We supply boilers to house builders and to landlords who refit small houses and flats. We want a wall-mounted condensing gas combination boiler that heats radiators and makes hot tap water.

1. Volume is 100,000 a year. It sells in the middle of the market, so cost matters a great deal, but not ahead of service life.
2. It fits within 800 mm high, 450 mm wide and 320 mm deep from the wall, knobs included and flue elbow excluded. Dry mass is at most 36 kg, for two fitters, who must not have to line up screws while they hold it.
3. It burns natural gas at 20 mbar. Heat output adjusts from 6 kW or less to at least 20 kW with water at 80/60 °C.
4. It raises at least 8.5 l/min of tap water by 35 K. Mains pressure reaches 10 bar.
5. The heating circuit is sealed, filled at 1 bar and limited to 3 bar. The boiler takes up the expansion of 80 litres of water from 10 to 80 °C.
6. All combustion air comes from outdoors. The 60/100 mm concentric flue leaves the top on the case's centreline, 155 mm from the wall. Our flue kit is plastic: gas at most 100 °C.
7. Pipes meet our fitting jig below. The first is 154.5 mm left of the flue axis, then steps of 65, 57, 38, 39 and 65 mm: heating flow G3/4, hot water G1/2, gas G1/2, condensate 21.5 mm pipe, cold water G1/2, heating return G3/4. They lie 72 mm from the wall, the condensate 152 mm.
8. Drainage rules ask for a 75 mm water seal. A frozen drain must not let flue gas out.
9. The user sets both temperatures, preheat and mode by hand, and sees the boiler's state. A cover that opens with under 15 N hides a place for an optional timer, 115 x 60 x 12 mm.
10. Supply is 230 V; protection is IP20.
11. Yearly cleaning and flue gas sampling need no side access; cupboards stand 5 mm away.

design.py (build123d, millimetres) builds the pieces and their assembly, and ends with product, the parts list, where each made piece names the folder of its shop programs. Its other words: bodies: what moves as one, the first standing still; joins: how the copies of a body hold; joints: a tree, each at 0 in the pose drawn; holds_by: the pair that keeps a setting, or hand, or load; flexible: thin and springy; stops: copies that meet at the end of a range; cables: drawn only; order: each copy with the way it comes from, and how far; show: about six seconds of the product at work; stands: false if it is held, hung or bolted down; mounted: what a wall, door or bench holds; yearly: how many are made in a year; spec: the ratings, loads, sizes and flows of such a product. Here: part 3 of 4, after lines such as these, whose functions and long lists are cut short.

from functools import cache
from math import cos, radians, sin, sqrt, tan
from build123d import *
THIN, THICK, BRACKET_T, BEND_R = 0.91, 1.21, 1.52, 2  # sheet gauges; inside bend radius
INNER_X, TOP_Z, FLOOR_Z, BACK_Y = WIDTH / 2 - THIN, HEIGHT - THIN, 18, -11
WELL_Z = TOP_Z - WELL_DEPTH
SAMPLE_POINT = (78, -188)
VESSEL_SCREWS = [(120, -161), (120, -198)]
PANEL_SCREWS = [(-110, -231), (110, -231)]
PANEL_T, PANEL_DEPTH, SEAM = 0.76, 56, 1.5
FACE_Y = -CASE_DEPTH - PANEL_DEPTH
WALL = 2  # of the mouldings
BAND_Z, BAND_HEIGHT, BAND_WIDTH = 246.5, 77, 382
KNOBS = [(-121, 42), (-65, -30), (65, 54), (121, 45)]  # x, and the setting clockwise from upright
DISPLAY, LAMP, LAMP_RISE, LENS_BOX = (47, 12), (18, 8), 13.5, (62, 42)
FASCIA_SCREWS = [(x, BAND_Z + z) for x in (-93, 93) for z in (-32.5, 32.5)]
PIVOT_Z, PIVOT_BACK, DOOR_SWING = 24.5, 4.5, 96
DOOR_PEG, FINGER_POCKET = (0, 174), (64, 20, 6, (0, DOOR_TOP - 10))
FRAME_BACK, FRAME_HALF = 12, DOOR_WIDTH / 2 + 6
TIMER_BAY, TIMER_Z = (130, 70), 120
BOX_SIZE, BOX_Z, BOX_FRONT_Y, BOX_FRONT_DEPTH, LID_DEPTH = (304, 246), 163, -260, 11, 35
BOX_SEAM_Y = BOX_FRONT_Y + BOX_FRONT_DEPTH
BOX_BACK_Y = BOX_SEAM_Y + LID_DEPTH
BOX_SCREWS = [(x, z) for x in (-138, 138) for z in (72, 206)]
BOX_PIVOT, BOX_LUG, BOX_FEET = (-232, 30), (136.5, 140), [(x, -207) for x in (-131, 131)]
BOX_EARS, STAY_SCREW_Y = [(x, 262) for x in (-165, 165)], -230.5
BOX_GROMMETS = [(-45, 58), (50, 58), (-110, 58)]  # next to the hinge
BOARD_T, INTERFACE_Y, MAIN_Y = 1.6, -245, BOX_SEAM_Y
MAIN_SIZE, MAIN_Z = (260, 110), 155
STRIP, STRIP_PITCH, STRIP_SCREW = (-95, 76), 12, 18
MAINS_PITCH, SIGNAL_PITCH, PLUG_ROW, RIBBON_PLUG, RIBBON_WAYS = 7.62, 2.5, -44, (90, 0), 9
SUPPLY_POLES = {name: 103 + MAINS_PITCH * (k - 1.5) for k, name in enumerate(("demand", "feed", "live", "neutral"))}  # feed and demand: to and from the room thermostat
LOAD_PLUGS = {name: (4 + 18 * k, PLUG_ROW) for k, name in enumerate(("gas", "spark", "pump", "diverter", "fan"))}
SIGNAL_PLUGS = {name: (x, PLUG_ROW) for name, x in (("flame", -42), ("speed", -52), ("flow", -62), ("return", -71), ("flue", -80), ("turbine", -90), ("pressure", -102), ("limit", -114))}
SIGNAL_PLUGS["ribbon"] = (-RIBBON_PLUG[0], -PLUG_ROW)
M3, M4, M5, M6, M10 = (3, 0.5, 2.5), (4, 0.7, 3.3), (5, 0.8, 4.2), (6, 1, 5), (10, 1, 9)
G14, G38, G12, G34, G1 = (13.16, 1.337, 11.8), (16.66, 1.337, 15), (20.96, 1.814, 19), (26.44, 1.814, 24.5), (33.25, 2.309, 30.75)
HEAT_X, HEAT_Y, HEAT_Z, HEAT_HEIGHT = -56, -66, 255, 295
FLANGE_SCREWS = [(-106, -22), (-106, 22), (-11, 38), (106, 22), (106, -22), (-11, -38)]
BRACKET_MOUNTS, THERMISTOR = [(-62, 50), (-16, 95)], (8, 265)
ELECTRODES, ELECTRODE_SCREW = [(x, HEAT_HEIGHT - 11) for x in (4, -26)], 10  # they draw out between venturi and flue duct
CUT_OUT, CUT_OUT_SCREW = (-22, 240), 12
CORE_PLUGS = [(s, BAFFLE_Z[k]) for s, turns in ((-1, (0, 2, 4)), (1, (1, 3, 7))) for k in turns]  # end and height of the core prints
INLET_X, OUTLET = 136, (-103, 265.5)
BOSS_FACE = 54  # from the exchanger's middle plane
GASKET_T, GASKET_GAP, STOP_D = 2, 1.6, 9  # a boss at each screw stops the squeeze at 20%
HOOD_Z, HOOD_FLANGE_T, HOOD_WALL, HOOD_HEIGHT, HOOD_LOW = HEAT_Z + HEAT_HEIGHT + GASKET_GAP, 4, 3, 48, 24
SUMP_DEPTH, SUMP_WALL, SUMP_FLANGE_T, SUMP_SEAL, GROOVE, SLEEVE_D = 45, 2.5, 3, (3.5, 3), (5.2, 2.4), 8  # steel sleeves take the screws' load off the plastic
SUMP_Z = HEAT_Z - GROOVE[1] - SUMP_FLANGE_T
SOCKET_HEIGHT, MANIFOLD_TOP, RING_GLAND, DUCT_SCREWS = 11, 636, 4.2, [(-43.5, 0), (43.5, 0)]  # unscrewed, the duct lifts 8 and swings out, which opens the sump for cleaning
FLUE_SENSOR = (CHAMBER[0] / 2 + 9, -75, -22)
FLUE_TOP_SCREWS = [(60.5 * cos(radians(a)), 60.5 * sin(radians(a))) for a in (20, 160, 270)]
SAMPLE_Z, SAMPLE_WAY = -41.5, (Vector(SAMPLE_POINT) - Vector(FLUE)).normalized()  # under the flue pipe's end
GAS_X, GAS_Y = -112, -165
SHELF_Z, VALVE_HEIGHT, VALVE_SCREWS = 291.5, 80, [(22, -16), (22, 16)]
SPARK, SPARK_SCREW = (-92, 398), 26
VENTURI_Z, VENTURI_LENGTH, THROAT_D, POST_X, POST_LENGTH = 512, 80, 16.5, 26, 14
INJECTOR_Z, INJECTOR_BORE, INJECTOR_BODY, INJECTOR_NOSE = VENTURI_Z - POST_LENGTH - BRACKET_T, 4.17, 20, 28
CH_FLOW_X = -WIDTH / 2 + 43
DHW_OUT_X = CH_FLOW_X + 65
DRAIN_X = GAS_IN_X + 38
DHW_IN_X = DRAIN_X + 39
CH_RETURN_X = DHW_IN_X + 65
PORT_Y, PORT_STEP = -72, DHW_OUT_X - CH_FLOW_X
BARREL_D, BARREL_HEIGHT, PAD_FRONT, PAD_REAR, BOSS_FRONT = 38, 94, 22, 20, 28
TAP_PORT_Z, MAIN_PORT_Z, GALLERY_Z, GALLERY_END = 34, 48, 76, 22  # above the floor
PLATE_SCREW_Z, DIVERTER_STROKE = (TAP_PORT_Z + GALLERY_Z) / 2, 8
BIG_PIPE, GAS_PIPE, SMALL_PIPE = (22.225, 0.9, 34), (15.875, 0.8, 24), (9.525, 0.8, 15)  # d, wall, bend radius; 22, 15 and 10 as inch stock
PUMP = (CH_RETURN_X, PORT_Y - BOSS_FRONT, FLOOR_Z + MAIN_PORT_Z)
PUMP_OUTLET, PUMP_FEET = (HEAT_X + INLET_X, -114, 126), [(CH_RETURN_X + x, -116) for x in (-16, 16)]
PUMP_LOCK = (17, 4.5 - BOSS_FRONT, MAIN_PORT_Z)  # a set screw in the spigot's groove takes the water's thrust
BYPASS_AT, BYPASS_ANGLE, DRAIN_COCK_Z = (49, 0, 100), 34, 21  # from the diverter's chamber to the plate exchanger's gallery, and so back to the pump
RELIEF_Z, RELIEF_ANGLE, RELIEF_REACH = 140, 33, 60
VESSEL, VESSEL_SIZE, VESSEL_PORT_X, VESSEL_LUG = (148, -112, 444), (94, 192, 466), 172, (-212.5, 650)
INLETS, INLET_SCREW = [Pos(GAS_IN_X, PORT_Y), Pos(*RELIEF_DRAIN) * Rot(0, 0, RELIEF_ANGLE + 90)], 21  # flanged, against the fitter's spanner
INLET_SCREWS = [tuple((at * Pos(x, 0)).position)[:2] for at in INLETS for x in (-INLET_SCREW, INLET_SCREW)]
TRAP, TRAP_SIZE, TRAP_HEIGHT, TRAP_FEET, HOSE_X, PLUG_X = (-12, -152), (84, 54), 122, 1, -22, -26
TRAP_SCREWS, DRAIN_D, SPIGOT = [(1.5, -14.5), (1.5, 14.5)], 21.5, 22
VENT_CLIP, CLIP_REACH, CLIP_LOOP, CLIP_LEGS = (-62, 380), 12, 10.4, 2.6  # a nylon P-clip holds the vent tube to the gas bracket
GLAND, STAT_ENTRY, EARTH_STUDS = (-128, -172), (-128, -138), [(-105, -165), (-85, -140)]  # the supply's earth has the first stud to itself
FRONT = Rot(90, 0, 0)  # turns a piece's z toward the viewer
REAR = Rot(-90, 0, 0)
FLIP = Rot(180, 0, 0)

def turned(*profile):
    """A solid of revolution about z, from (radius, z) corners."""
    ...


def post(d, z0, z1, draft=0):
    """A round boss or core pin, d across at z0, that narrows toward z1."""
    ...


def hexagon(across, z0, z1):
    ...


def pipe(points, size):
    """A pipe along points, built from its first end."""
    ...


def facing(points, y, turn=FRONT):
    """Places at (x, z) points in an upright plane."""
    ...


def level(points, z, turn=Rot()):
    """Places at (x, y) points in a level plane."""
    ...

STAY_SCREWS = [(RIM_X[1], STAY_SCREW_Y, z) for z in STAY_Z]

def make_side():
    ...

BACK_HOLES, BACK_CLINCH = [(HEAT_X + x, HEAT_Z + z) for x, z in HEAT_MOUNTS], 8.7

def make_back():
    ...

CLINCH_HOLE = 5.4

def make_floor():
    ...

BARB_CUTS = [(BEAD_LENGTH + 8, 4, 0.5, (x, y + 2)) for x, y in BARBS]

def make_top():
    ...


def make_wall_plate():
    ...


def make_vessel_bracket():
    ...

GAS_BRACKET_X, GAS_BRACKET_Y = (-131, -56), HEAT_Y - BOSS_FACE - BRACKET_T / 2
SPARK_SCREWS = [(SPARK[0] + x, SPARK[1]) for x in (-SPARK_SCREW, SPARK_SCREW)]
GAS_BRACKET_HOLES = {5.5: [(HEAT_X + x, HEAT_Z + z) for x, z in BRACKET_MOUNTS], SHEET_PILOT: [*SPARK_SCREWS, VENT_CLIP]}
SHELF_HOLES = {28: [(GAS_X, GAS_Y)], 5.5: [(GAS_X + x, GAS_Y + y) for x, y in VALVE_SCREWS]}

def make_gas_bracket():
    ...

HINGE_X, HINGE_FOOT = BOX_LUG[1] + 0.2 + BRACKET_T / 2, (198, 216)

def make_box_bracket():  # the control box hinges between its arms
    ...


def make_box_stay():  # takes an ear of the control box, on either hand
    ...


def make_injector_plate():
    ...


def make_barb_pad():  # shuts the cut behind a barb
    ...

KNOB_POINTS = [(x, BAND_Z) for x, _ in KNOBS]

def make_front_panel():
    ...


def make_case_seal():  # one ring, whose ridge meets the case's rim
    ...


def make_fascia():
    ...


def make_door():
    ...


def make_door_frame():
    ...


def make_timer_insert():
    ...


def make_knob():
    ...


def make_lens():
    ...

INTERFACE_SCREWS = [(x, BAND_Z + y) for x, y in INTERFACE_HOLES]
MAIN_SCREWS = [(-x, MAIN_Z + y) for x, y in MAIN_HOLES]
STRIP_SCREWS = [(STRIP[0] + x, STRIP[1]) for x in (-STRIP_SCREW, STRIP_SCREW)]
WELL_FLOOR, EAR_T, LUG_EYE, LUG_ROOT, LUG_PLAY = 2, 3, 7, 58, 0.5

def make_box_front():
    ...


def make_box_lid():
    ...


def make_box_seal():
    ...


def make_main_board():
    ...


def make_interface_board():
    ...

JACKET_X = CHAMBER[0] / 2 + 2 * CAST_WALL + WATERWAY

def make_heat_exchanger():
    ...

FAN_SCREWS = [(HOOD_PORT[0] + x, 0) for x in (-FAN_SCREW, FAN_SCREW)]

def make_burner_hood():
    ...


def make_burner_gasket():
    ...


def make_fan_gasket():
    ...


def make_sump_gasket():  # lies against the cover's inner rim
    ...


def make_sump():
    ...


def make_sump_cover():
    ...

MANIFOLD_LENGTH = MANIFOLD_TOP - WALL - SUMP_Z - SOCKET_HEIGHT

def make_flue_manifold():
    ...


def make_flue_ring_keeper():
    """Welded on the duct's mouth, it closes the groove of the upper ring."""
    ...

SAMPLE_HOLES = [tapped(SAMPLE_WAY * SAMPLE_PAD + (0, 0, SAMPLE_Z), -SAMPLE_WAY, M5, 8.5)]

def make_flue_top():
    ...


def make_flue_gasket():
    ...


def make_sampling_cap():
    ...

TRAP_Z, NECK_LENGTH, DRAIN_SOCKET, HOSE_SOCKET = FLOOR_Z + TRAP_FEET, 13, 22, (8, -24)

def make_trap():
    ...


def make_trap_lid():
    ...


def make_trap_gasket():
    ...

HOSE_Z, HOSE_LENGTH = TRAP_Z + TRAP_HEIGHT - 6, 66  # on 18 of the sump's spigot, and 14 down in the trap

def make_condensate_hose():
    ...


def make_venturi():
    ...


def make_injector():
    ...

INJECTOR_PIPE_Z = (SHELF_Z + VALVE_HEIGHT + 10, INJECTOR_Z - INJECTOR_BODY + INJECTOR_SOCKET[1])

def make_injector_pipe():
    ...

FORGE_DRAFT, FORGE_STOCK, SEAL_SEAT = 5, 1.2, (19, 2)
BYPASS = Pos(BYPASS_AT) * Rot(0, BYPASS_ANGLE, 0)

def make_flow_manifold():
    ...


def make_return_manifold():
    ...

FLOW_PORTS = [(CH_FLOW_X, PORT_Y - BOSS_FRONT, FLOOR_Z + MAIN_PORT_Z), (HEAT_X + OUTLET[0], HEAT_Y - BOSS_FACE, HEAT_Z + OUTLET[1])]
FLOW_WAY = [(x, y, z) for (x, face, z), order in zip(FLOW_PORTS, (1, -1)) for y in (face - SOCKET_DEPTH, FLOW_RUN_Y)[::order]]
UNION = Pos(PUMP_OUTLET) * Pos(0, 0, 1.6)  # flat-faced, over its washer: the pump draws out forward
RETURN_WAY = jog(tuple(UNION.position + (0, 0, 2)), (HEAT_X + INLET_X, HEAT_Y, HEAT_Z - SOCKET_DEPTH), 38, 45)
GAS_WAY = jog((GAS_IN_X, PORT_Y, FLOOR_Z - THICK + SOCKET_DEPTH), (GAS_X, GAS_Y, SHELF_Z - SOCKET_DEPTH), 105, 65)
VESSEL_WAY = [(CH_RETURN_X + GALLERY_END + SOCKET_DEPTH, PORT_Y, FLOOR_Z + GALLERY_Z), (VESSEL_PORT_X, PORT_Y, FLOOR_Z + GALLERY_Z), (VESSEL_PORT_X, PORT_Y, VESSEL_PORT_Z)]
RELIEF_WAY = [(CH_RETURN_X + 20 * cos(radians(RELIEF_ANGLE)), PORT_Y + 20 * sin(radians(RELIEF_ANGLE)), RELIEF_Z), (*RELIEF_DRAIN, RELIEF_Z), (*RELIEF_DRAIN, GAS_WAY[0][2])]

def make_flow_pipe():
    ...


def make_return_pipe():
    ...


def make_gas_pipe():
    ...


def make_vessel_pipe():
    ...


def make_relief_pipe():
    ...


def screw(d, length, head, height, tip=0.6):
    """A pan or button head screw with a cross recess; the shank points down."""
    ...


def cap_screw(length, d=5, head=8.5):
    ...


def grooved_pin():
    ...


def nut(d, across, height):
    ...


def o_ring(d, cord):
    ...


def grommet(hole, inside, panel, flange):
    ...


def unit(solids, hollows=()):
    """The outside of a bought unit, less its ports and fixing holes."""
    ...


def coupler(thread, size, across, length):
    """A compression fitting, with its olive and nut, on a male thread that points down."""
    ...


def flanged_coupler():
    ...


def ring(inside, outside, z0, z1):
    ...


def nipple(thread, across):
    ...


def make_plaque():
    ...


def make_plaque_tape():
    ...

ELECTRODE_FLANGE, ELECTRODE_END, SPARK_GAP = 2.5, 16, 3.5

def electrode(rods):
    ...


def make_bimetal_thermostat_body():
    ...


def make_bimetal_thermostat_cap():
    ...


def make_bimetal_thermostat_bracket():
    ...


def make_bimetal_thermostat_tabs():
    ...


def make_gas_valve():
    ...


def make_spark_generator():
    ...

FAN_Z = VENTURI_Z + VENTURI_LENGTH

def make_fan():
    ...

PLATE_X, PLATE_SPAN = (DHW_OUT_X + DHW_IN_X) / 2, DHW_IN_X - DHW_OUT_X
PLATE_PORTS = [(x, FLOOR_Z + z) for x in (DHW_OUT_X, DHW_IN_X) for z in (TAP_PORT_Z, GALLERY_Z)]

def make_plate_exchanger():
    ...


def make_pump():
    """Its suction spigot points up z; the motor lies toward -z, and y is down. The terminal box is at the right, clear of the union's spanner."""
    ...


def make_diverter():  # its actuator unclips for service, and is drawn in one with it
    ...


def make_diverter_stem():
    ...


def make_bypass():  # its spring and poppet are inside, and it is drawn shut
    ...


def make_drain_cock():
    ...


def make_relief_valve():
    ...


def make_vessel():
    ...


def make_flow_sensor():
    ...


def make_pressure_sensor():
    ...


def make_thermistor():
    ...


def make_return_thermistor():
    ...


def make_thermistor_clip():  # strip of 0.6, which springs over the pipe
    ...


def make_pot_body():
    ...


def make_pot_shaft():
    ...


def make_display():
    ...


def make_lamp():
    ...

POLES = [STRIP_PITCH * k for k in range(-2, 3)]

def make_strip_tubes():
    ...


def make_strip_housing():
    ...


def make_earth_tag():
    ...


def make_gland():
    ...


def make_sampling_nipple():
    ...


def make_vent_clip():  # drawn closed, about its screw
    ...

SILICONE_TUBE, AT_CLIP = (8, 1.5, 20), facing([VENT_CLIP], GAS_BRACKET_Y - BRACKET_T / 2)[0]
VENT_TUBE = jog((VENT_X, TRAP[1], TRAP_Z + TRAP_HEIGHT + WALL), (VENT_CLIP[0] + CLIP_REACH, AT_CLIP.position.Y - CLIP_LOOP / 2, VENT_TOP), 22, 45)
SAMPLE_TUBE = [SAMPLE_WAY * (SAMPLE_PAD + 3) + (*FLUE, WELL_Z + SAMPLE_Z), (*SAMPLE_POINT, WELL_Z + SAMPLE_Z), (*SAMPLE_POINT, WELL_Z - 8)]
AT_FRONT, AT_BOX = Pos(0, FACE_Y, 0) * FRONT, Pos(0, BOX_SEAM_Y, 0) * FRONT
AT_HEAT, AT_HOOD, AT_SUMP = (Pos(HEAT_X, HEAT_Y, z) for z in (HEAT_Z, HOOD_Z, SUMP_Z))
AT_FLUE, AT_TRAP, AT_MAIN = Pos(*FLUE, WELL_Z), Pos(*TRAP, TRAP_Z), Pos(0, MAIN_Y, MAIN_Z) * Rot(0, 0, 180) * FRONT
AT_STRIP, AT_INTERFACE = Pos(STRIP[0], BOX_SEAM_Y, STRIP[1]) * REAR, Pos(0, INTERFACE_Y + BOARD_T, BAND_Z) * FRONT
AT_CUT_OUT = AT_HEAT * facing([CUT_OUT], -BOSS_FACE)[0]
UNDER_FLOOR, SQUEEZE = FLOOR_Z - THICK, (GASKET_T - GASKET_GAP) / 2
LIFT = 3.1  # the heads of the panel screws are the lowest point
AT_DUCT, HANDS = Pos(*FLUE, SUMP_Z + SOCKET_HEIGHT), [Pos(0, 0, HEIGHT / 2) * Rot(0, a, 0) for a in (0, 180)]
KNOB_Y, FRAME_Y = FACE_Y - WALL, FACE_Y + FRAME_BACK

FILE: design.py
if __name__ == "__main__":
    side, stay, knob, barb_pad, pot_body, pot_shaft = make_side(), make_box_stay(), make_knob(), make_barb_pad(), make_pot_body(), make_pot_shaft()
    m3, m4, m5, m5_mid, m5_long, m6 = screw(3, 6, 5.6, 2.4, 0.4), screw(4, 8, 8, 3.1), cap_screw(12), cap_screw(16), cap_screw(50), cap_screw(65, 6, 10)
    tap_short, tap_mid, tap_fine = screw(2.9, 6.5, 5.5, 2.4, 1.1), screw(2.9, 9.5, 5.5, 2.4, 1.1), screw(2.2, 13, 4.2, 1.8, 0.8)
    tap_sheet, tap_long = screw(4.2, 9.5, 8, 3.5, 1.7), screw(4.2, 16, 8, 3.5, 1.7)
    big_coupler, thin_nut, plate_ring = coupler(G34, BIG_PIPE, 30, 12), nut(10, 16, 5), o_ring(14, 2.5)
    heating_nipple, tap_nipple, inlet, thermistor = nipple(G34, 30), nipple(G12, 24), flanged_coupler(), make_thermistor()
    core_plug, pin = unit([post(G12[0], -0.5, -9)], [hexagon(10, 0, -6)]), grooved_pin()
    clinch_nut, back_nut = unit([ring(4, CLINCH_HOLE, -0.9, 0), ring(4, 7.9, 0, 2)]), unit([ring(6, BACK_CLINCH, -0.9, 0), ring(6, 11, 0, 4)])
    wave_washer, sleeve = ring(5.3, 10, 0, 0.5), ring(5.5, SLEEVE_D, -SUMP_FLANGE_T, SUMP_FLANGE_T + GROOVE[1])
    blind_grommet, hinge_nut = unit([grommet(12, 8, 2, 16), post(9, -3, -4)]), unit([nut(5, 8, 4.7), ring(5, 7.4, 4.7, 6.2)])

    box_grommet, earth_tag, lock_nut = grommet(20, 15, 2, 25), make_earth_tag(), unit([nut(4, 7, 3.2), post(6.4, 3.2, 5)], [post(4, 0, 5)])
    assembly = Compound(children=[
        Location() * make_back(),  # Back-1
        *[at * side for at in HANDS],  # Side
        Location() * make_floor(),  # Floor-1
        Pos(0, 0, TOP_Z) * make_top(),  # Top-1
        Location() * make_wall_plate(),  # Wall plate-1
        *[at * clinch_nut for at in level(PANEL_SCREWS, PANEL_T + THICK) + level(INLET_SCREWS, FLOOR_Z)],  # Clinch nut
        *[at * back_nut for at in facing(BACK_HOLES, BACK_Y + THICK, REAR)],  # Back nut
        *[at * barb_pad for at in level([cut[3] for cut in BARB_CUTS], TOP_Z - THIN, FLIP)],  # Barb pad
        Pos(*STAT_ENTRY, UNDER_FLOOR + 1.35) * unit([grommet(12, 8, 1.5, 16), post(9, -2.5, -3.5)]),  # Thermostat grommet-1
        *[at * post(4, 0, 12) for at in level(EARTH_STUDS, UNDER_FLOOR)],  # Earth stud
        *[at * earth_tag for at in level(EARTH_STUDS, FLOOR_Z)],  # Earth tag
        *[at * lock_nut for at in level(EARTH_STUDS, FLOOR_Z + 0.8)],  # Earth nut
        Pos(*GLAND, FLOOR_Z) * make_gland(),  # Cable gland-1
        Pos(*GLAND, UNDER_FLOOR - 8) * nut(16, 24, 8),  # Gland nut-1

        Pos(CH_FLOW_X, PORT_Y, FLOOR_Z) * make_flow_manifold(),  # Flow manifold-1
        Pos(CH_RETURN_X, PORT_Y, FLOOR_Z) * make_return_manifold(),  # Return manifold-1
        Pos(PLATE_X, PORT_Y + PAD_REAR, FLOOR_Z + PLATE_SCREW_Z) * FRONT * make_plate_exchanger(),  # Plate exchanger-1
        *[at * plate_ring for at in facing(PLATE_PORTS, PORT_Y + PAD_REAR - SEAL_SEAT[1] / 2)],  # Plate O-ring
        *[Pos(x, PORT_Y - PAD_FRONT, FLOOR_Z + PLATE_SCREW_Z) * FRONT * m5_long for x in (DHW_OUT_X, DHW_IN_X)],  # Plate screw

        Pos(CH_FLOW_X, PORT_Y, FLOOR_Z + BARREL_HEIGHT) * make_diverter(),  # Diverter valve-1
        Pos(CH_FLOW_X, PORT_Y, FLOOR_Z + BARREL_HEIGHT) * make_diverter_stem(),  # Diverter stem-1
        Pos(CH_FLOW_X - GALLERY_END, PORT_Y, FLOOR_Z + GALLERY_Z) * Rot(0, -90, 0) * unit([post(G38[0], 0, -7.5)], [hexagon(8, 0, -5)]),  # Gallery plug-1
        Pos(CH_RETURN_X, PORT_Y, FLOOR_Z + BARREL_HEIGHT) * Rot(0, 0, RELIEF_ANGLE) * make_relief_valve(),  # Relief valve-1
        Pos(RELIEF_WAY[0]) * make_relief_pipe(),  # Relief pipe-1
        Pos(0, 0, UNDER_FLOOR) * INLETS[1] * inlet,  # Relief outlet-1
        Pos(CH_FLOW_X, PORT_Y, FLOOR_Z) * BYPASS * make_bypass(),  # Bypass valve-1
        Pos(CH_FLOW_X, PORT_Y - BARREL_D / 2, FLOOR_Z + DRAIN_COCK_Z) * FRONT * make_drain_cock(),  # Drain cock-1
        Pos(DHW_IN_X, PORT_Y, UNDER_FLOOR) * ring(8.5, 18.8, 13, 19.2),  # Flow regulator-1
        Pos(CH_RETURN_X + GALLERY_END, PORT_Y, FLOOR_Z + GALLERY_Z) * Rot(0, 90, 0) * coupler(G38, SMALL_PIPE, 18, 7.5),  # Vessel coupler-1
        Pos(VESSEL_WAY[0]) * make_vessel_pipe(),  # Vessel pipe-1
        Pos(DHW_IN_X, PORT_Y - PAD_FRONT, FLOOR_Z + TAP_PORT_Z) * FRONT * Rot(0, 0, 180) * make_flow_sensor(),  # Flow sensor-1
        Pos(DHW_IN_X, PORT_Y - PAD_FRONT, FLOOR_Z + GALLERY_Z) * FRONT * make_pressure_sensor(),  # Pressure sensor-1
        Pos(PUMP) * REAR * make_pump(),  # Pump-1
        Pos(PUMP) * REAR * Pos(0, 0, 13.75) * o_ring(20, 2.5),  # Pump O-ring-1
        Pos(CH_RETURN_X + 10.2, PORT_Y + PUMP_LOCK[1], PUMP[2]) * Rot(0, 90, 0) * Pos(0, 0, 6) * post(4, 0, -6),  # Pump set screw, thread lock-1
        *[at * m5 for at in level(PUMP_FEET, UNDER_FLOOR, FLIP)],  # Pump screw
        *[Pos(x, PORT_Y, UNDER_FLOOR) * heating_nipple for x in (CH_FLOW_X, CH_RETURN_X)],  # Heating nipple
        *[Pos(x, PORT_Y, UNDER_FLOOR) * tap_nipple for x in (DHW_OUT_X, DHW_IN_X)],  # Tap nipple
        *[Pos(at) * turn * big_coupler for at, turn in ((FLOW_PORTS[0], FRONT), (FLOW_PORTS[1], FRONT), ((HEAT_X + INLET_X, HEAT_Y, HEAT_Z), FLIP))],  # Pipe coupler
        Pos(FLOW_WAY[0]) * make_flow_pipe(),  # Flow pipe-1
        Pos(RETURN_WAY[0]) * make_return_pipe(),  # Return pipe-1
        Pos(PUMP_OUTLET) * ring(21, 30, -0.2, 1.8),  # Union washer-1
        UNION * unit([ring(20, 30, 0, 2), ring(BIG_PIPE[0] + 0.1, 26, 2, 12)]),  # Union liner-1
        UNION * unit([hexagon(37, -11, 5)], [post(G1[0], -11, 2), post(26.5, 2, 5)]),  # Union nut-1
        UNION * Pos(0, 0, 13.5) * make_return_thermistor(),  # Return thermistor-1
        UNION * Pos(0, 0, 13.5) * make_thermistor_clip(),  # Return thermistor clip-1
        Pos(VESSEL) * make_vessel(),  # Expansion vessel-1
        Location() * make_vessel_bracket(),  # Vessel bracket-1
        *[at * tap_sheet for at in level(VESSEL_SCREWS, WELL_Z)],  # Top screw
        Pos(VESSEL[0], VESSEL_LUG[0] - BRACKET_T, VESSEL_LUG[1]) * FRONT * m5,  # Vessel screw-1

        AT_HEAT * make_heat_exchanger(),  # Heat exchanger-1
        *[AT_HEAT * Pos(s * (JACKET_X + 10), 0, z) * Rot(0, 90 * s, 0) * core_plug for s, z in CORE_PLUGS],  # Core plug
        *[at * m6 for at in facing(BACK_HOLES, HEAT_Y)],  # Exchanger screw
        AT_HEAT * facing([THERMISTOR], -BOSS_FACE)[0] * thermistor,  # Flow thermistor-1
        AT_HEAT * facing(ELECTRODES, -BOSS_FACE)[0] * electrode((-1 - SPARK_GAP / 2, 1 + SPARK_GAP / 2)),  # Ignition electrode-1
        AT_HEAT * facing(ELECTRODES, -BOSS_FACE)[1] * electrode((0,)),  # Flame electrode-1
        *[AT_HEAT * at * Pos(x, 0) * m4 for at in facing(ELECTRODES, -BOSS_FACE - ELECTRODE_FLANGE) for x in (-ELECTRODE_SCREW, ELECTRODE_SCREW)],  # Electrode screw
        AT_CUT_OUT * make_bimetal_thermostat_body(),  # Overheat cut-out-1
        AT_CUT_OUT * make_bimetal_thermostat_cap(),  # Overheat cut-out cap-1
        AT_CUT_OUT * make_bimetal_thermostat_bracket(),  # Overheat cut-out bracket-1
        AT_CUT_OUT * make_bimetal_thermostat_tabs(),  # Overheat cut-out tabs-1
        *[AT_CUT_OUT * Pos(x, 0, 0.7) * m3 for x in (-CUT_OUT_SCREW, CUT_OUT_SCREW)],  # Cut-out screw
        AT_HEAT * Pos(0, 0, HEAT_HEIGHT - SQUEEZE) * make_burner_gasket(),  # Burner gasket-1
        AT_HEAT * Pos(0, 0, HEAT_HEIGHT) * make_plaque_tape(),  # Plaque tape-1
        AT_HOOD * Pos(0, 0, -SQUEEZE) * make_plaque(),  # Burner plaque-1
        AT_HOOD * make_burner_hood(),  # Burner hood-1
        *[AT_HOOD * at * m5_mid for at in level(FLANGE_SCREWS, HOOD_FLANGE_T)],  # Hood screw
        AT_SUMP * Pos(0, 0, SUMP_FLANGE_T + (GROOVE[1] - SUMP_SEAL[1]) / 2) * make_sump_gasket(),  # Sump gasket-1
        *[AT_SUMP * at * sleeve for at in level(FLANGE_SCREWS, 0)],  # Sump sleeve
        AT_SUMP * Pos(FLUE_SENSOR) * Rot(0, 90, 0) * thermistor,  # Flue thermistor-1
        AT_SUMP * make_sump(),  # Sump-1
        *[AT_SUMP * at * wave_washer for at in level(FLANGE_SCREWS, -SUMP_FLANGE_T, FLIP)],  # Wave washer
        *[AT_SUMP * at * m5_mid for at in level(FLANGE_SCREWS, -SUMP_FLANGE_T - 0.5, FLIP)],  # Sump screw
        AT_SUMP * make_sump_cover(),  # Sump cover-1
        AT_DUCT * Pos(0, 0, -2.5) * o_ring(72, 3),  # Sump O-ring-1
        AT_DUCT * make_flue_manifold(),  # Flue manifold-1
        *[AT_DUCT * at * tap_mid for at in level(DUCT_SCREWS, 2.5)],  # Duct screw
        AT_DUCT * Pos(0, 0, MANIFOLD_LENGTH) * make_flue_ring_keeper(),  # Flue ring keeper-1
        AT_DUCT * Pos(0, 0, MANIFOLD_LENGTH - RING_GLAND + 1.5) * o_ring(57, 3),  # Flue O-ring-1
        AT_FLUE * make_flue_top(),  # Flue top-1
        AT_FLUE * turned((30.6, -7.5), (35.7, -7.5), (35.7, 2), (32, 2), (29.5, -1), (32, -1.5), (29.5, -4.5), (32, -5)),  # Flue seal-1
        AT_FLUE * turned((50.7, -5), (54.2, -5), (54.2, 3), (52, 3), (49.5, 0), (51.6, -0.4), (49.5, -3), (51.6, -3.4)),  # Air duct seal-1
        AT_FLUE * make_flue_gasket(),  # Flue gasket-1
        AT_FLUE * Location(Plane(SAMPLE_HOLES[0]["at"], z_dir=SAMPLE_WAY)) * unit([post(5, 0, -5), hexagon(8, 0, 3), post(5.6, 3, 12)], [post(2.5, -5, 12)]),  # Sampling tail-1
        Pos(SAMPLE_TUBE[0]) * pipe(SAMPLE_TUBE, SILICONE_TUBE),  # Sampling tube-1
        *[AT_FLUE * at * tap_short for at in level(FLUE_TOP_SCREWS, -THIN, FLIP)],  # Flue screw
        Pos(*SAMPLE_POINT, WELL_Z) * make_sampling_nipple(),  # Sampling nipple-1
        Pos(*SAMPLE_POINT, WELL_Z - THIN - 5) * thin_nut,  # Sampling nut-1
        Pos(*SAMPLE_POINT, WELL_Z + 3) * make_sampling_cap(),  # Sampling cap-1
        AT_TRAP * make_trap(),  # Trap-1
        AT_TRAP * Pos(0, 0, TRAP_HEIGHT) * make_trap_lid(),  # Trap lid-1
        Pos(*TRAP, FLOOR_Z) * make_trap_gasket(),  # Trap gasket-1
        Pos(DRAIN_X, TRAP[1], TRAP_Z + 1) * o_ring(21, 2.5),  # Drain O-ring-1
        Pos(PLUG_X, TRAP[1], TRAP_Z - NECK_LENGTH) * unit([post(G34[0], 0, 10), post(30, 0, -2), hexagon(22, -2, -7)], [post(19, 10, 0)]),  # Trap plug-1
        *[at * tap_mid for at in level([(TRAP[0] + x, TRAP[1] + y) for x, y in TRAP_SCREWS], UNDER_FLOOR, FLIP)],  # Trap screw
        Pos(HOSE_X, TRAP[1], HOSE_Z) * make_condensate_hose(),  # Condensate hose-1

        Pos(0, 0, UNDER_FLOOR) * INLETS[0] * inlet,  # Gas inlet-1
        *[at * m4 for at in level(INLET_SCREWS, UNDER_FLOOR - 4, FLIP)],  # Inlet screw
        Pos(GAS_WAY[0]) * make_gas_pipe(),  # Gas pipe-1
        Location() * make_gas_bracket(),  # Gas bracket-1
        *[at * m5 for at in facing(GAS_BRACKET_HOLES[5.5], GAS_BRACKET_Y - BRACKET_T / 2)],  # Bracket screw
        Pos(SPARK[0], GAS_BRACKET_Y - BRACKET_T / 2, SPARK[1]) * FRONT * make_spark_generator(),  # Spark generator-1
        *[at * tap_sheet for at in facing(SPARK_SCREWS, GAS_BRACKET_Y - BRACKET_T / 2 - 2)],  # Spark screw
        Pos(VENT_TUBE[0]) * pipe(VENT_TUBE, SILICONE_TUBE),  # Vent tube-1
        AT_CLIP * make_vent_clip(),  # Vent clip-1
        AT_CLIP * Pos(0, 0, CLIP_LEGS) * tap_sheet,  # Clip screw-1
        Pos(GAS_X, GAS_Y, SHELF_Z) * make_gas_valve(),  # Gas valve-1
        *[at * m5 for at in level(SHELF_HOLES[5.5], SHELF_Z - BRACKET_T, FLIP)],  # Valve screw
        Pos(GAS_X, GAS_Y, INJECTOR_PIPE_Z[0]) * make_injector_pipe(),  # Injector pipe-1
        Pos(GAS_X, GAS_Y, INJECTOR_Z) * make_injector(),  # Injector-1
        Pos(GAS_X, GAS_Y, INJECTOR_Z) * Rot(0, 0, 90) * make_injector_plate(),  # Injector plate-1
        Pos(GAS_X, GAS_Y, INJECTOR_Z + BRACKET_T) * thin_nut,  # Injector nut-1
        *[Pos(GAS_X, GAS_Y + y, INJECTOR_Z) * FLIP * m4 for y in (-POST_X, POST_X)],  # Injector screw
        Pos(GAS_X, GAS_Y, VENTURI_Z) * Rot(0, 0, 90) * make_venturi(),  # Venturi-1
        Pos(GAS_X, GAS_Y, FAN_Z + 2) * o_ring(43, 3),  # Venturi O-ring-1
        Pos(GAS_X, GAS_Y - 29.35, FAN_Z + 8.5) * FRONT * post(4, 0, -8),  # Venturi screw, thread lock-1
        Pos(GAS_X, GAS_Y, FAN_Z) * make_fan(),  # Fan-1
        AT_HOOD * Pos(0, 0, HOOD_HEIGHT - SQUEEZE) * make_fan_gasket(),  # Fan gasket-1
        *[AT_HOOD * at * m5 for at in level(FAN_SCREWS, HOOD_HEIGHT + GASKET_GAP + 4)],  # Fan screw

        AT_BOX * make_box_front(),  # Control box front-1
        AT_BOX * make_box_lid(),  # Control box lid-1
        *[at * tap_mid for at in facing(BOX_SCREWS, BOX_SEAM_Y + WELL_FLOOR, REAR)],  # Lid screw
        *[at * box_grommet for at in facing(BOX_GROMMETS, BOX_BACK_Y, REAR)],  # Box grommet
        *[at * stay for at in HANDS],  # Box stay
        *[at * Pos(point) * Rot(0, 90, 0) * tap_sheet for at in HANDS for point in STAY_SCREWS],  # Stay screw
        *[at * tap_long for at in facing(BOX_EARS, BOX_SEAM_Y - EAR_T)],  # Ear screw
        Location() * make_box_bracket(),  # Box bracket-1
        *[Pos(s * (HINGE_X + BRACKET_T / 2), *BOX_PIVOT) * Rot(0, 90 * s, 0) * m5_mid for s in (-1, 1)],  # Hinge screw

        *[Pos(s * BOX_LUG[0], *BOX_PIVOT) * Rot(0, -90 * s, 0) * hinge_nut for s in (-1, 1)],  # Hinge nut
        *[at * tap_sheet for at in level(BOX_FEET, UNDER_FLOOR, FLIP)],  # Foot screw
        AT_MAIN * make_main_board(),  # Main board-1
        *[at * tap_mid for at in facing(MAIN_SCREWS, MAIN_Y + BOARD_T, REAR)],  # Main board screw
        AT_STRIP * make_strip_housing(),  # Terminal strip-1
        AT_STRIP * make_strip_tubes(),  # Terminal strip tubes-1
        *[at * tap_fine for at in facing(STRIP_SCREWS, BOX_SEAM_Y + 5, REAR)],  # Strip screw
        AT_INTERFACE * make_interface_board(),  # Interface board-1
        *[at * tap_mid for at in facing(INTERFACE_SCREWS, INTERFACE_Y + BOARD_T, REAR)],  # Interface screw
        *[at * pot_body for at in facing(KNOB_POINTS, INTERFACE_Y)],  # Potentiometer
        *[Pos(x, INTERFACE_Y, BAND_Z) * FRONT * Rot(0, 0, -a) * pot_shaft for x, a in KNOBS],  # Potentiometer shaft
        Pos(0, INTERFACE_Y, BAND_Z) * FRONT * make_display(),  # Display-1
        Pos(0, INTERFACE_Y, BAND_Z + LAMP_RISE) * FRONT * make_lamp(),  # Burner lamp-1
        AT_FRONT * make_lens(),  # Lens-1
        Pos(0, BOX_FRONT_Y, BAND_Z) * FRONT * make_box_seal(),  # Box seal-1
        *[Pos(x, KNOB_Y, BAND_Z) * FRONT * Rot(0, 0, -a) * knob for x, a in KNOBS],  # Knob

        AT_FRONT * make_front_panel(),  # Front panel-1
        AT_FRONT * make_case_seal(),  # Case seal-1
        *[at * m4 for at in level(PANEL_SCREWS, 0, FLIP)],  # Panel screw
        AT_FRONT * make_fascia(),  # Fascia-1
        AT_FRONT * make_door_frame(),  # Door frame-1
        *[at * tap_mid for at in facing(FASCIA_SCREWS, FRAME_Y, REAR)],  # Fascia screw
        Pos(0, FRAME_Y - WALL, TIMER_Z) * FRONT * make_timer_insert(),  # Timer insert-1
        facing([DOOR_PEG], FRAME_Y - WALL)[0] * blind_grommet,  # Catch grommet-1
        AT_FRONT * make_door(),  # Door-1
        *[Pos(s * (FRAME_HALF - 0.1), FACE_Y + PIVOT_BACK, PIVOT_Z) * Rot(0, 90 * s, 0) * pin for s in (-1, 1)],  # Door pin
    ])
    assembly.location = Pos(0, 0, LIFT)


def lifted(x, y, z):
    return [x, y, z + LIFT]


def port(x):
    """Just inside a connection under the floor."""
    return lifted(x, PORT_Y, 4)


def copies(name, count):
    return [f"{name}-{k + 1}" for k in range(count)]


def put(names, way=None, travel=40):
    names = [names] if isinstance(names, str) else names
    return {"put": names} | ({"path": way} if isinstance(way, list) else {"from": way, "travel": travel} if way else {})


def made(material, finish, *names):
    return {name: {"folder": name.lower().replace(" ", "_"), "material": material, "finish": finish} for name in names}


def standard(bought, *names):
    return {name: {"bought": bought} for name in names}


def sold(bought, material, finish, grams, *threads):
    return {"bought": bought, "material": material, "finish": finish, "grams": grams, "threads": list(threads)}


def male(thread, z0, z1):
    return {"male": True, "d": thread[0], "pitch": thread[1], "from": [0, 0, z0], "to": [0, 0, z1]}


def female(thread, start, end):
    return {"male": False, "d": thread[0], "pitch": thread[1], "from": start, "to": end}


def cable(d, colour, *points):
    ways = [Vector(b) - Vector(a) for a, b in zip(points, points[1:])]
    tangents = [ways[0], *[min(pair, key=lambda way: way.length) for pair in zip(ways, ways[1:])], ways[-1]]
    return {"d": d, "finish": f"{colour} plastic", "through": [["case", lifted(*p), list(t.normalized())] for p, t in zip(points, tangents)]}


def looped(x, z):
    """Out of the control box, with slack for its swing."""
    return [Vector(x, BOX_BACK_Y + back, z + up) for back, up in ((-7, 0), (6, 0), (13, -22), (25, -22), (26, 20))]


def lead(plug, size, colours, grommet_at, row, ways):
    """Wires side by side from a plug of the main board, through a grommet and a loop, each on along its way."""
    wires, (d, pitch, height) = [], size
    for k, (colour, way) in enumerate(zip(colours, ways)):
        side = (len(colours) - 1) / 2 - k
        x, z, shift = side * pitch - plug[0], MAIN_Z + plug[1], Vector(side, 0, row) * (d + 0.3)
        through = [point + shift for point in looped(*grommet_at)]
        wires.append(cable(d, colour, (x, BOARD_Y + height, z), (x, BOARD_Y + 18, z), *through, *way))
    return wires


def abreast(*way, step=(-4, 0, 0)):
    """Three ways, a step apart."""
    return [[Vector(p) + Vector(step) * k for p in way] for k in range(3)]


# Wiring; a link stands where the fitter wires a room thermostat or timer, and the controllers' programs are left out
# The front panel is earthed through its two screws, whose seats are bare, and has no wire of its own
BOARD_Y, MAINS, TWO_WIRE, THREE_WIRE = MAIN_Y + BOARD_T, ("brown", "blue"), ("white", "black"), ("red", "white", "black")
MAINS_WIRE, SIGNAL_WIRE = (2, MAINS_PITCH, 12), (1.3, SIGNAL_PITCH, 7)  # d, and its plug's pitch and height
RISER, SIGNAL_RISER, BOSS_Y, FAN_PLUG_Z = (-62, -204, 295), (66, -208, 295), HEAT_Y - BOSS_FACE, FAN_Z + 60
IGNITION, FLAME = (Vector(HEAT_X + x, BOSS_Y - ELECTRODE_END, HEAT_Z + z) for x, z in ELECTRODES)
TO_SCREW, SENSOR_Z = ELECTRODE_END - ELECTRODE_FLANGE - 3.1, HEAT_Z + THERMISTOR[1]
CUT_OUT_TABS = [[(HEAT_X + CUT_OUT[0] + x, BOSS_Y - y, HEAT_Z + CUT_OUT[1]) for y in (65, 27, 20)] for x in (6, -6)]
LOAD_WAYS = {"pump": abreast((-30, -196, 150), (20, -200, 168), (168, -170, 155), (168, -170, PUMP[2] + 30)), "diverter": abreast((-120, -150, 150), (-152, -125, 140), (-152, -106, 140)),
             "gas": abreast(RISER, (-68, -198, 340), (-68, -185, 340)), "spark": abreast(RISER, (-60, -203, 375), (-78, -160, 385), (-78, -138.5, 385)),
             "fan": abreast(RISER, (-60, -215, 400), (-66, -234, 600), (-76, -232, FAN_PLUG_Z), (-76, -215, FAN_PLUG_Z))}
FLAME_WAY = [SIGNAL_RISER, (25, -215, 400), (-80, -215, 525), FLAME - (0, 50, 0), FLAME - (0, 12, 0), FLAME]
FLUE_PLUG = Vector(HEAT_X + 15, HEAT_Y + 2, SUMP_Z) + FLUE_SENSOR
SIGNAL_WAYS = {"turbine": (THREE_WIRE, abreast((52, -165, 70), (48.5, -130, 42), (48.5, -113, 42))), "pressure": (THREE_WIRE, abreast((52, -170, 96), (48.5, -140, 94), (48.5, -124, 94))),
               "return": (TWO_WIRE, abreast((60, -185, 140), (82, -150, 147), (82, -135, 147))),
               "flue": (TWO_WIRE, abreast((62, -185, 170), FLUE_PLUG + (14, -6, -6), FLUE_PLUG, step=(0, -4, 0))),
               "flow": (TWO_WIRE, abreast(SIGNAL_RISER, (25, -212, 380), (-46, -196, SENSOR_Z), (-46, -135, SENSOR_Z))),
               "limit": (TWO_WIRE, [[SIGNAL_RISER, (25, -212, 370), *tab] for tab in CUT_OUT_TABS]),
               "flame": (TWO_WIRE, [FLAME_WAY, [*FLAME_WAY[:-2], *[FLAME + (ELECTRODE_SCREW, y, 0) for y in (-4, TO_SCREW)]]]),
               "speed": (THREE_WIRE, abreast(SIGNAL_RISER, (40, -215, 380), (-45, -222, 600), (-54, -208, FAN_PLUG_Z + 4), (-68, -208, FAN_PLUG_Z + 4), step=(0, 0, -4)))}
RIBBON_WAY = [(BOARD_Y + y, MAIN_Z - PLUG_ROW + z) for y, z in ((SIGNAL_WIRE[2], 0), (12, 0), (20, 12), (20, 24))] + [(INTERFACE_Y + y, BAND_Z) for y in (13, BOARD_T + SIGNAL_WIRE[2])]
CORD_END, STRIP_Y, CORD_LOOP = (-106, -232, 52), BOX_SEAM_Y + 3.6, looped(*BOX_GROMMETS[2])
EARTH_TAGS = [[(x, y - reach, FLOOR_Z + 2) for reach in (19, 29)] for x, y in EARTH_STUDS]
POLE = {name: STRIP[0] + x for name, x in zip(("neutral", "live", "feed", "demand", "earth"), POLES)}
CABLES = [
    cable(7, "white", (*GLAND, 0), (*GLAND, 44), (GLAND[0] + 4, GLAND[1] - 8, 90), (GLAND[0] + 12, -194, 80), *[point - (2, 0, 0) for point in CORD_LOOP[1::-1]], CORD_END),  # three-core mains lead, cut off under the floor
    *[cable(2, colour, CORD_END, *[(POLE[name], STRIP_Y, STRIP[1] - z) for z in (19, 6)]) for name, colour in (("live", "brown"), ("neutral", "blue"), ("earth", "green"))],
    *[cable(2, "blue" if name == "neutral" else "brown", *[(POLE[name], STRIP_Y, STRIP[1] + z) for z in (6, 16)], *[(-x, BOARD_Y + y, MAIN_Z + PLUG_ROW) for y in (24, MAINS_WIRE[2])]) for name, x in SUPPLY_POLES.items()],
    cable(2, "brown", *[(POLE[name], STRIP_Y, STRIP[1] - z) for name, z in (("feed", 6), ("feed", 14), ("demand", 14), ("demand", 6))]),  # the link
    cable(2, "green", *[(POLE["earth"], STRIP_Y, STRIP[1] + z) for z in (6, 16)], (POLE["demand"], -226, STRIP[1] + 8), *[point + (5, 0, 0) for point in CORD_LOOP[:2]], (-100, -190, 75), *EARTH_TAGS[0][::-1]),
    *[cable(2, "green", *EARTH_TAGS[1], (-76, -192, 110), *LOAD_WAYS[name][2]) for name in ("pump", "gas", "fan")],
    *[wire for row, (name, ways) in enumerate(LOAD_WAYS.items(), -2) for wire in lead(LOAD_PLUGS[name], MAINS_WIRE, MAINS, BOX_GROMMETS[0], row, ways)],
    *[wire for row, (name, (colours, ways)) in enumerate(SIGNAL_WAYS.items()) for wire in lead(SIGNAL_PLUGS[name], SIGNAL_WIRE, colours, BOX_GROMMETS[1], row - 3.5, ways)],
    *[cable(1.3, "grey", *[(RIBBON_PLUG[0] + SIGNAL_PITCH * (k - RIBBON_WAYS // 2), y, z) for y, z in RIBBON_WAY]) for k in range(RIBBON_WAYS)],
    cable(5, "black", (-84, -130.5, 422), (-84, -130.5, 432), (-62, -152, 470), (-58, -160, 526), IGNITION - (0, 12, 0), IGNITION),  # ignition lead and its return
    cable(2, "green", (-76, -130.5, 412), (-74, -130.5, 430), (-60, -142, 480), *[IGNITION + (-ELECTRODE_SCREW, y, 0) for y in (-4, TO_SCREW)]),
]

DIVERTER = "three-way diverter cartridge with its seals, 230 V 5 W actuator and return spring"
POT = "PCB potentiometer 9 mm, 10k linear, M7 bush, D shaft 15"
DISC = "bimetal disc thermostat, 110 C, opens when hot, 10 A"
CLIP_ON = "clip-on NTC sensor 10k for 22 mm pipe"
SEALED = ", precoated with sealant"
TERMINALS = "terminal strip, 5 poles at 12 mm, 6 mm2, 450 V, 41 A"

product = {
    "name": "Wall-mounted gas combination boiler",
    "yearly": 100000,
    "pieces": {
        **made("steel DC01", "white paint", "Back", "Side", "Floor", "Top", "Front panel"),
        **made("galvanised steel DX51D", "zinc steel", "Wall plate", "Vessel bracket", "Gas bracket", "Box bracket", "Box stay", "Injector plate"),
        **made("ABS", "white plastic", "Fascia", "Door", "Door frame", "Timer insert", "Knob"),
        **made("ABS V0", "light grey plastic", "Control box front", "Control box lid"),
        **made("PC", "clear", "Lens"),
        **made("PP-GF30", "black plastic", "Sump", "Sump cover"), **made("PP", "black plastic", "Flue manifold", "Flue ring keeper"),
        **made("PP", "white plastic", "Flue top", "Trap", "Trap lid"),
        **made("aluminium A356", "aluminium", "Heat exchanger"),
        **made("aluminium A380", "aluminium", "Burner hood", "Venturi"),
        **made("brass CW617N", "brass", "Flow manifold", "Return manifold"),
        **made("brass C360", "brass", "Injector"),
        **made("copper", "copper", "Flow pipe", "Return pipe", "Gas pipe", "Injector pipe", "Vessel pipe", "Relief pipe"),
        **made("rubber FKM", "black rubber", "Burner gasket", "Fan gasket"),
        **made("rubber EPDM", "black rubber", "Sump gasket", "Condensate hose", "Sampling cap"),
        **made("foam", "dark grey foam", "Case seal", "Box seal", "Barb pad", "Flue gasket", "Trap gasket"),
        **made("FR4", "green", "Main board", "Interface board"),
        **standard("ISO7045 M3x6", "Cut-out screw"), **standard("ISO7045 M4x8", "Panel screw", "Inlet screw", "Injector screw", "Electrode screw"),
        **standard("ISO4762 M5x12", "Pump screw", "Vessel screw", "Valve screw", "Bracket screw", "Fan screw"),
        **standard("ISO4762 M5x16", "Sump screw", "Hood screw", "Hinge screw"), **standard("ISO7040 M5", "Hinge nut"), **standard("DIN137 M5", "Wave washer"), **standard("ISO4762 M5x50", "Plate screw"), **standard("ISO4762 M6x65", "Exchanger screw"),
        **standard("ISO4026 M4x8", "Venturi screw, thread lock"), **standard("ISO4026 M4x6", "Pump set screw, thread lock"),
        **standard("TAPPING 2.9x9.5", "Trap screw", "Lid screw", "Duct screw", "Main board screw", "Interface screw", "Fascia screw"),
        **standard("TAPPING 2.9x6.5", "Flue screw"), **standard("TAPPING 2.2x13", "Strip screw"),
        **standard("TAPPING 4.2x9.5", "Top screw", "Spark screw", "Clip screw", "Foot screw", "Stay screw"), **standard("TAPPING 4.2x16", "Ear screw"),
        **standard("CLINCH M4", "Clinch nut"), **standard("CLINCH M6", "Back nut"), **standard("STUD M4x12", "Earth stud"), **standard("ISO10511 M4", "Earth nut"),
        **standard("ISO4035 M10x1", "Sampling nut", "Injector nut"), **standard("GLAND M16", "Cable gland"), **standard("ISO4035 M16x1.5", "Gland nut"),
        **{f"{name} O-ring": {"bought": f"ORING {size}", "material": f"rubber {rubber}"}
           for name, size, rubber in (("Plate", "14x2.5", "EPDM"), ("Pump", "20x2.5", "EPDM"), ("Sump", "72x3", "EPDM"), ("Flue", "57x3", "EPDM"), ("Drain", "21x2.5", "EPDM"), ("Venturi", "43x3", "NBR"))},
        "Catch grommet": sold("blind rubber grommet for a 12 mm hole, 12 x 8, 2 mm panel", "rubber", "black rubber", 1) | {"flexible": True},
        "Box grommet": sold("rubber grommet for a 20 mm hole, 20 x 15, 2 mm panel", "rubber", "black rubber", 2) | {"flexible": True},
        "Thermostat grommet": sold("blind rubber grommet for a 12 mm hole, 12 x 8, 1.5 mm panel", "rubber", "black rubber", 1) | {"flexible": True},
        "Door pin": sold("grooved pin 3 x 10, round head, steel, ISO 8746", "mild steel", "zinc steel", 0.7),
        "Flue seal": sold("lip seal for 60 mm flue pipe, EPDM", "rubber EPDM", "black rubber", 8),
        "Air duct seal": sold("lip seal for 100 mm air duct, EPDM", "rubber EPDM", "black rubber", 11),
        "Sampling tail": sold("hose tail M5 for 5 mm tube" + SEALED, "stainless steel 316", "stainless steel", 3, male(M5, 0, -5)),
        "Sampling tube": sold("silicone tube 5 x 8", "silicone", "white rubber", 3) | {"flexible": True},
        "Vent tube": sold("silicone tube 5 x 8", "silicone", "white rubber", 13) | {"flexible": True},
        "Vent clip": sold("nylon P-clip 8 mm, 10 wide, M4, black", "PA6", "black plastic", 0.75) | {"flexible": True},
        "Sump sleeve": sold("compression limiter 8 x 5.5 x 8.4", "zinc steel", "zinc steel", 1.7),
        "Trap plug": sold("flanged plug G3/4 with EPDM seal", "PP", "black plastic", 6, male(G34, 0, 10)),
        "Union liner": sold("flat-faced brazing liner 7/8 in for a G1 nut", "brass", "brass", 19),
        "Union nut": sold("union nut G1", "brass", "brass", 48, female(G1, [0, 0, -11], [0, 0, 2])),
        "Union washer": sold("sealing washer 21 x 30 x 2, EPDM", "rubber EPDM", "black rubber", 1),
        "Bypass valve": sold("automatic bypass cartridge G3/8 with its seal, spring-loaded, opens at 0.3 bar" + SEALED, "brass", "brass", 28, male(G38, -1, -8.5)),
        "Drain cock": sold("needle drain cock M10x1 with hose nozzle" + SEALED, "brass", "brass", 15, male(M10, 0, -9)),
        "Flow regulator": sold("flow regulator insert 10 l/min with strainer, for G1/2", "acetal (POM)", "blue plastic", 2),
        "Earth tag": sold("ring terminal M4 for the earth wire", "copper", "tin", 1),
        "Heating nipple": sold("hexagon nipple G3/4" + SEALED, "brass", "brass", 70, male(G34, 13, -16)),
        "Tap nipple": sold("hexagon nipple G1/2" + SEALED, "brass", "brass", 45, male(G12, 13, -16)),
        "Pipe coupler": sold("compression coupler 7/8 in x G3/4 with olive and nut" + SEALED, "brass", "brass", 110, male(G34, 0, -12)),
        "Vessel coupler": sold("compression coupler 3/8 in x G3/8 with olive and nut" + SEALED, "brass", "brass", 45, male(G38, 0, -7.5)),
        **dict.fromkeys(["Gas inlet", "Relief outlet"], sold("compression coupler 5/8 in x G1/2 with two-bolt flange, olive and nut", "brass", "brass", 115, male(G12, -4, -18))),
        "Core plug": sold("socket plug G1/2" + SEALED, "stainless steel 304", "stainless steel", 18, male(G12, -0.5, -9)),
        "Gallery plug": sold("socket plug G3/8" + SEALED, "brass", "brass", 11, male(G38, 0, -7.5)),
        "Sampling nipple": sold("bulkhead test nipple M10x1", "brass", "brass", 12, male(M10, 0, -8)),
        "Plate exchanger": sold("brazed plate heat exchanger, 12 plates, 24 kW, 10 bar", "stainless steel 316", "stainless steel", 750, *[female(M5, [x, 0, 0], [x, 0, -11]) for x in (-PLATE_SPAN / 2, PLATE_SPAN / 2)]),
        "Diverter valve": sold(DIVERTER, "PPS-GF40", "black plastic", 220, male(G34, 0, -7)),
        "Diverter stem": sold(DIVERTER, "stainless steel 304", "stainless steel", 12),
        "Relief valve": sold("safety relief valve 3 bar, G1/2" + SEALED, "brass", "brass", 160, male(G12, 0, -10)),
        "Flow sensor": sold("flow turbine cartridge G1/2 with Hall sensor 5 V, 2 to 15 l/min" + SEALED, "PPS-GF40", "black plastic", 40, male(G12, 0, -10)),
        "Pressure sensor": sold("water pressure sensor G1/4, 5 V, 0 to 4 bar" + SEALED, "PPS-GF40", "black plastic", 25, male(G14, 0, -9)),
        **dict.fromkeys(["Flow thermistor", "Flue thermistor"], sold("screw-in NTC sensor 10k, M10x1, 150 C" + SEALED, "stainless steel 316", "stainless steel", 14, male(M10, 0, -9))),
        "Return thermistor": sold(CLIP_ON, "PBT-GF30", "black plastic", 3),
        "Return thermistor clip": sold(CLIP_ON, "spring steel", "blackened steel", 3) | {"flexible": True},
        "Pump": sold("heating circulator pump 230 V 85 W, 6 m head, with automatic air vent", "PA6-GF30", "dark grey plastic", 1900,
                     {"male": True, "d": G1[0], "pitch": G1[1], **{end: [PUMP_OUTLET[0] - PUMP[0], PUMP[2] - PUMP_OUTLET[2] + down, PUMP_OUTLET[1] - PUMP[1]] for end, down in (("from", 0), ("to", 11))}},
                     *[female(M5, [x - PUMP[0], MAIN_PORT_Z, y - PUMP[1]], [x - PUMP[0], MAIN_PORT_Z - 12, y - PUMP[1]]) for x, y in PUMP_FEET]),
        "Expansion vessel": sold("flat diaphragm expansion vessel 8 litres, 0.75 bar charge, 3 bar", "steel DC01", "light grey paint", 3600,
                                 female(M5, [0, VESSEL_LUG[0] - VESSEL[1], VESSEL_LUG[1] - VESSEL[2]], [0, VESSEL_LUG[0] - VESSEL[1] + 14, VESSEL_LUG[1] - VESSEL[2]])),
        "Gas valve": sold("1:1 gas valve 230 V 12 W, two solenoid seats, spring closed", "aluminium", "aluminium", 620, *[female(M5, [*at, 0], [*at, 13]) for at in VALVE_SCREWS]),
        "Fan": sold("premix gas blower 230 V 45 W with PWM speed control", "aluminium", "aluminium", 1100, female(M4, [0, -21.6, 8.5], [0, -30, 8.5])),
        "Spark generator": sold("spark generator 230 V 3 W, 15 kV", "PBT-GF30 V0", "black plastic", 70),
        "Ignition electrode": sold("twin ignition electrode with flange and gasket", "alumina ceramic", "white glazed ceramic", 18),
        "Flame electrode": sold("flame detection electrode with flange and gasket", "alumina ceramic", "white glazed ceramic", 15),
        "Overheat cut-out": sold(DISC, "phenolic", "black plastic", 2.4),
        "Overheat cut-out cap": sold(DISC, "aluminium", "aluminium", 0.8),
        "Overheat cut-out bracket": sold(DISC, "zinc steel", "zinc steel", 1.5),
        "Overheat cut-out tabs": sold(DISC, "tinned brass", "tin", 1.4),
        "Plaque tape": sold("self-adhesive ceramic fibre tape 5 x 2, 1260 C, as pressed", "ceramic fibre", "white ceramic", 1),
        "Burner plaque": sold("ceramic burner plaque 194 x 58 x 12", "cordierite ceramic", "beige ceramic", 130),
        "Potentiometer": sold(POT, "zinc steel", "zinc steel", 3.4),
        "Potentiometer shaft": sold(POT, "aluminium", "aluminium", 1.1),
        "Display": sold("segment LCD module 52 x 24 on its carrier, I2C, 5 V", "glass", "#56605a plastic", 14),
        "Burner lamp": {"bought": "LED 3", "finish": "blue plastic"},
        "Terminal strip": sold(TERMINALS, "PA6", "white plastic", 6),
        "Terminal strip tubes": sold(TERMINALS, "brass", "brass", 7),
    },

    "bodies": {"case": ["Back-1"], "door": ["Door-1"], "diverter stem": ["Diverter stem-1"], **{f"knob {k}": [f"Knob-{k}", f"Potentiometer shaft-{k}"] for k in (1, 2, 3, 4)}},
    "joins": [
        *[[a, b, "weld"] for a in ("Back-1", "Floor-1", "Top-1") for b in copies("Side", 2)], ["Floor-1", "Back-1", "weld"], ["Top-1", "Back-1", "weld"],  # spot welds; the seam sealer that shuts the corners is not drawn
        ["Back-1", "Wall plate-1", "rests"],  # the wall's screws and plugs are the fitter's, and are not drawn
        ["Front panel-1", "Top-1", "snap"],  # pushed on over the barbs, and lifted off them once its screws are out
        ["Trap lid-1", "Trap-1", "weld"], ["Sump cover-1", "Sump-1", "weld"], ["Flue ring keeper-1", "Flue manifold-1", "weld"],  # hot plate
        ["Injector pipe-1", "Injector-1", "solder"], ["Return pipe-1", "Union liner-1", "solder"],
        *[[a, "Interface board-1", "solder"] for a in copies("Potentiometer", 4) + ["Display-1", "Burner lamp-1"]],
        *[[a, "Floor-1", "press"] for a in copies("Clinch nut", 6) + copies("Earth stud", 2)], *[[a, "Back-1", "press"] for a in copies("Back nut", 4)],
        *[[a, "Sump cover-1", "press"] for a in copies("Sump sleeve", 6)],
        *[[a, "Door frame-1", "press"] for a in copies("Door pin", 2)],
        *[[f"Knob-{k}", f"Potentiometer shaft-{k}", "press"] for k in (1, 2, 3, 4)],
        ["Sampling cap-1", "Sampling nipple-1", "press"], ["Flue seal-1", "Flue top-1", "press"], ["Air duct seal-1", "Flue top-1", "press"],
        *[[f"{hose}-1", f"{end}-1", "press"] for hose, ends in (("Condensate hose", ("Sump", "Trap lid")), ("Sampling tube", ("Sampling tail", "Sampling nipple")), ("Vent tube", ("Trap lid",))) for end in ends],
        *[[ring, b, "press"] for ring, socket in (("Sump O-ring-1", "Sump cover-1"), ("Flue O-ring-1", "Flue top-1")) for b in (socket, "Flue manifold-1")],  # the upper ring lets the duct slide as it grows
        ["Case seal-1", "Front panel-1", "glue"], ["Trap gasket-1", "Floor-1", "glue"], *[[a, "Top-1", "glue"] for a in copies("Barb pad", 2) + ["Flue gasket-1"]],  # self-adhesive
        ["Box seal-1", "Control box front-1", "glue"], ["Plaque tape-1", "Heat exchanger-1", "glue"],
        ["Door frame-1", "Front panel-1", "glue"], ["Timer insert-1", "Door frame-1", "glue"],
        ["Lens-1", "Control box front-1", "glue"],
        *[[f"{a}-1", b, "crimp"] for a, ends in {
            "Flow pipe": ("Pipe coupler-1", "Pipe coupler-2"), "Return pipe": ("Pipe coupler-3",), "Gas pipe": ("Gas inlet-1", "Gas valve-1"), "Injector pipe": ("Gas valve-1",),
            "Vessel pipe": ("Vessel coupler-1", "Expansion vessel-1"), "Relief pipe": ("Relief valve-1", "Relief outlet-1")}.items() for b in ends],
        ["Return thermistor clip-1", "Return pipe-1", "clamp"], ["Vent clip-1", "Vent tube-1", "clamp"],
    ],
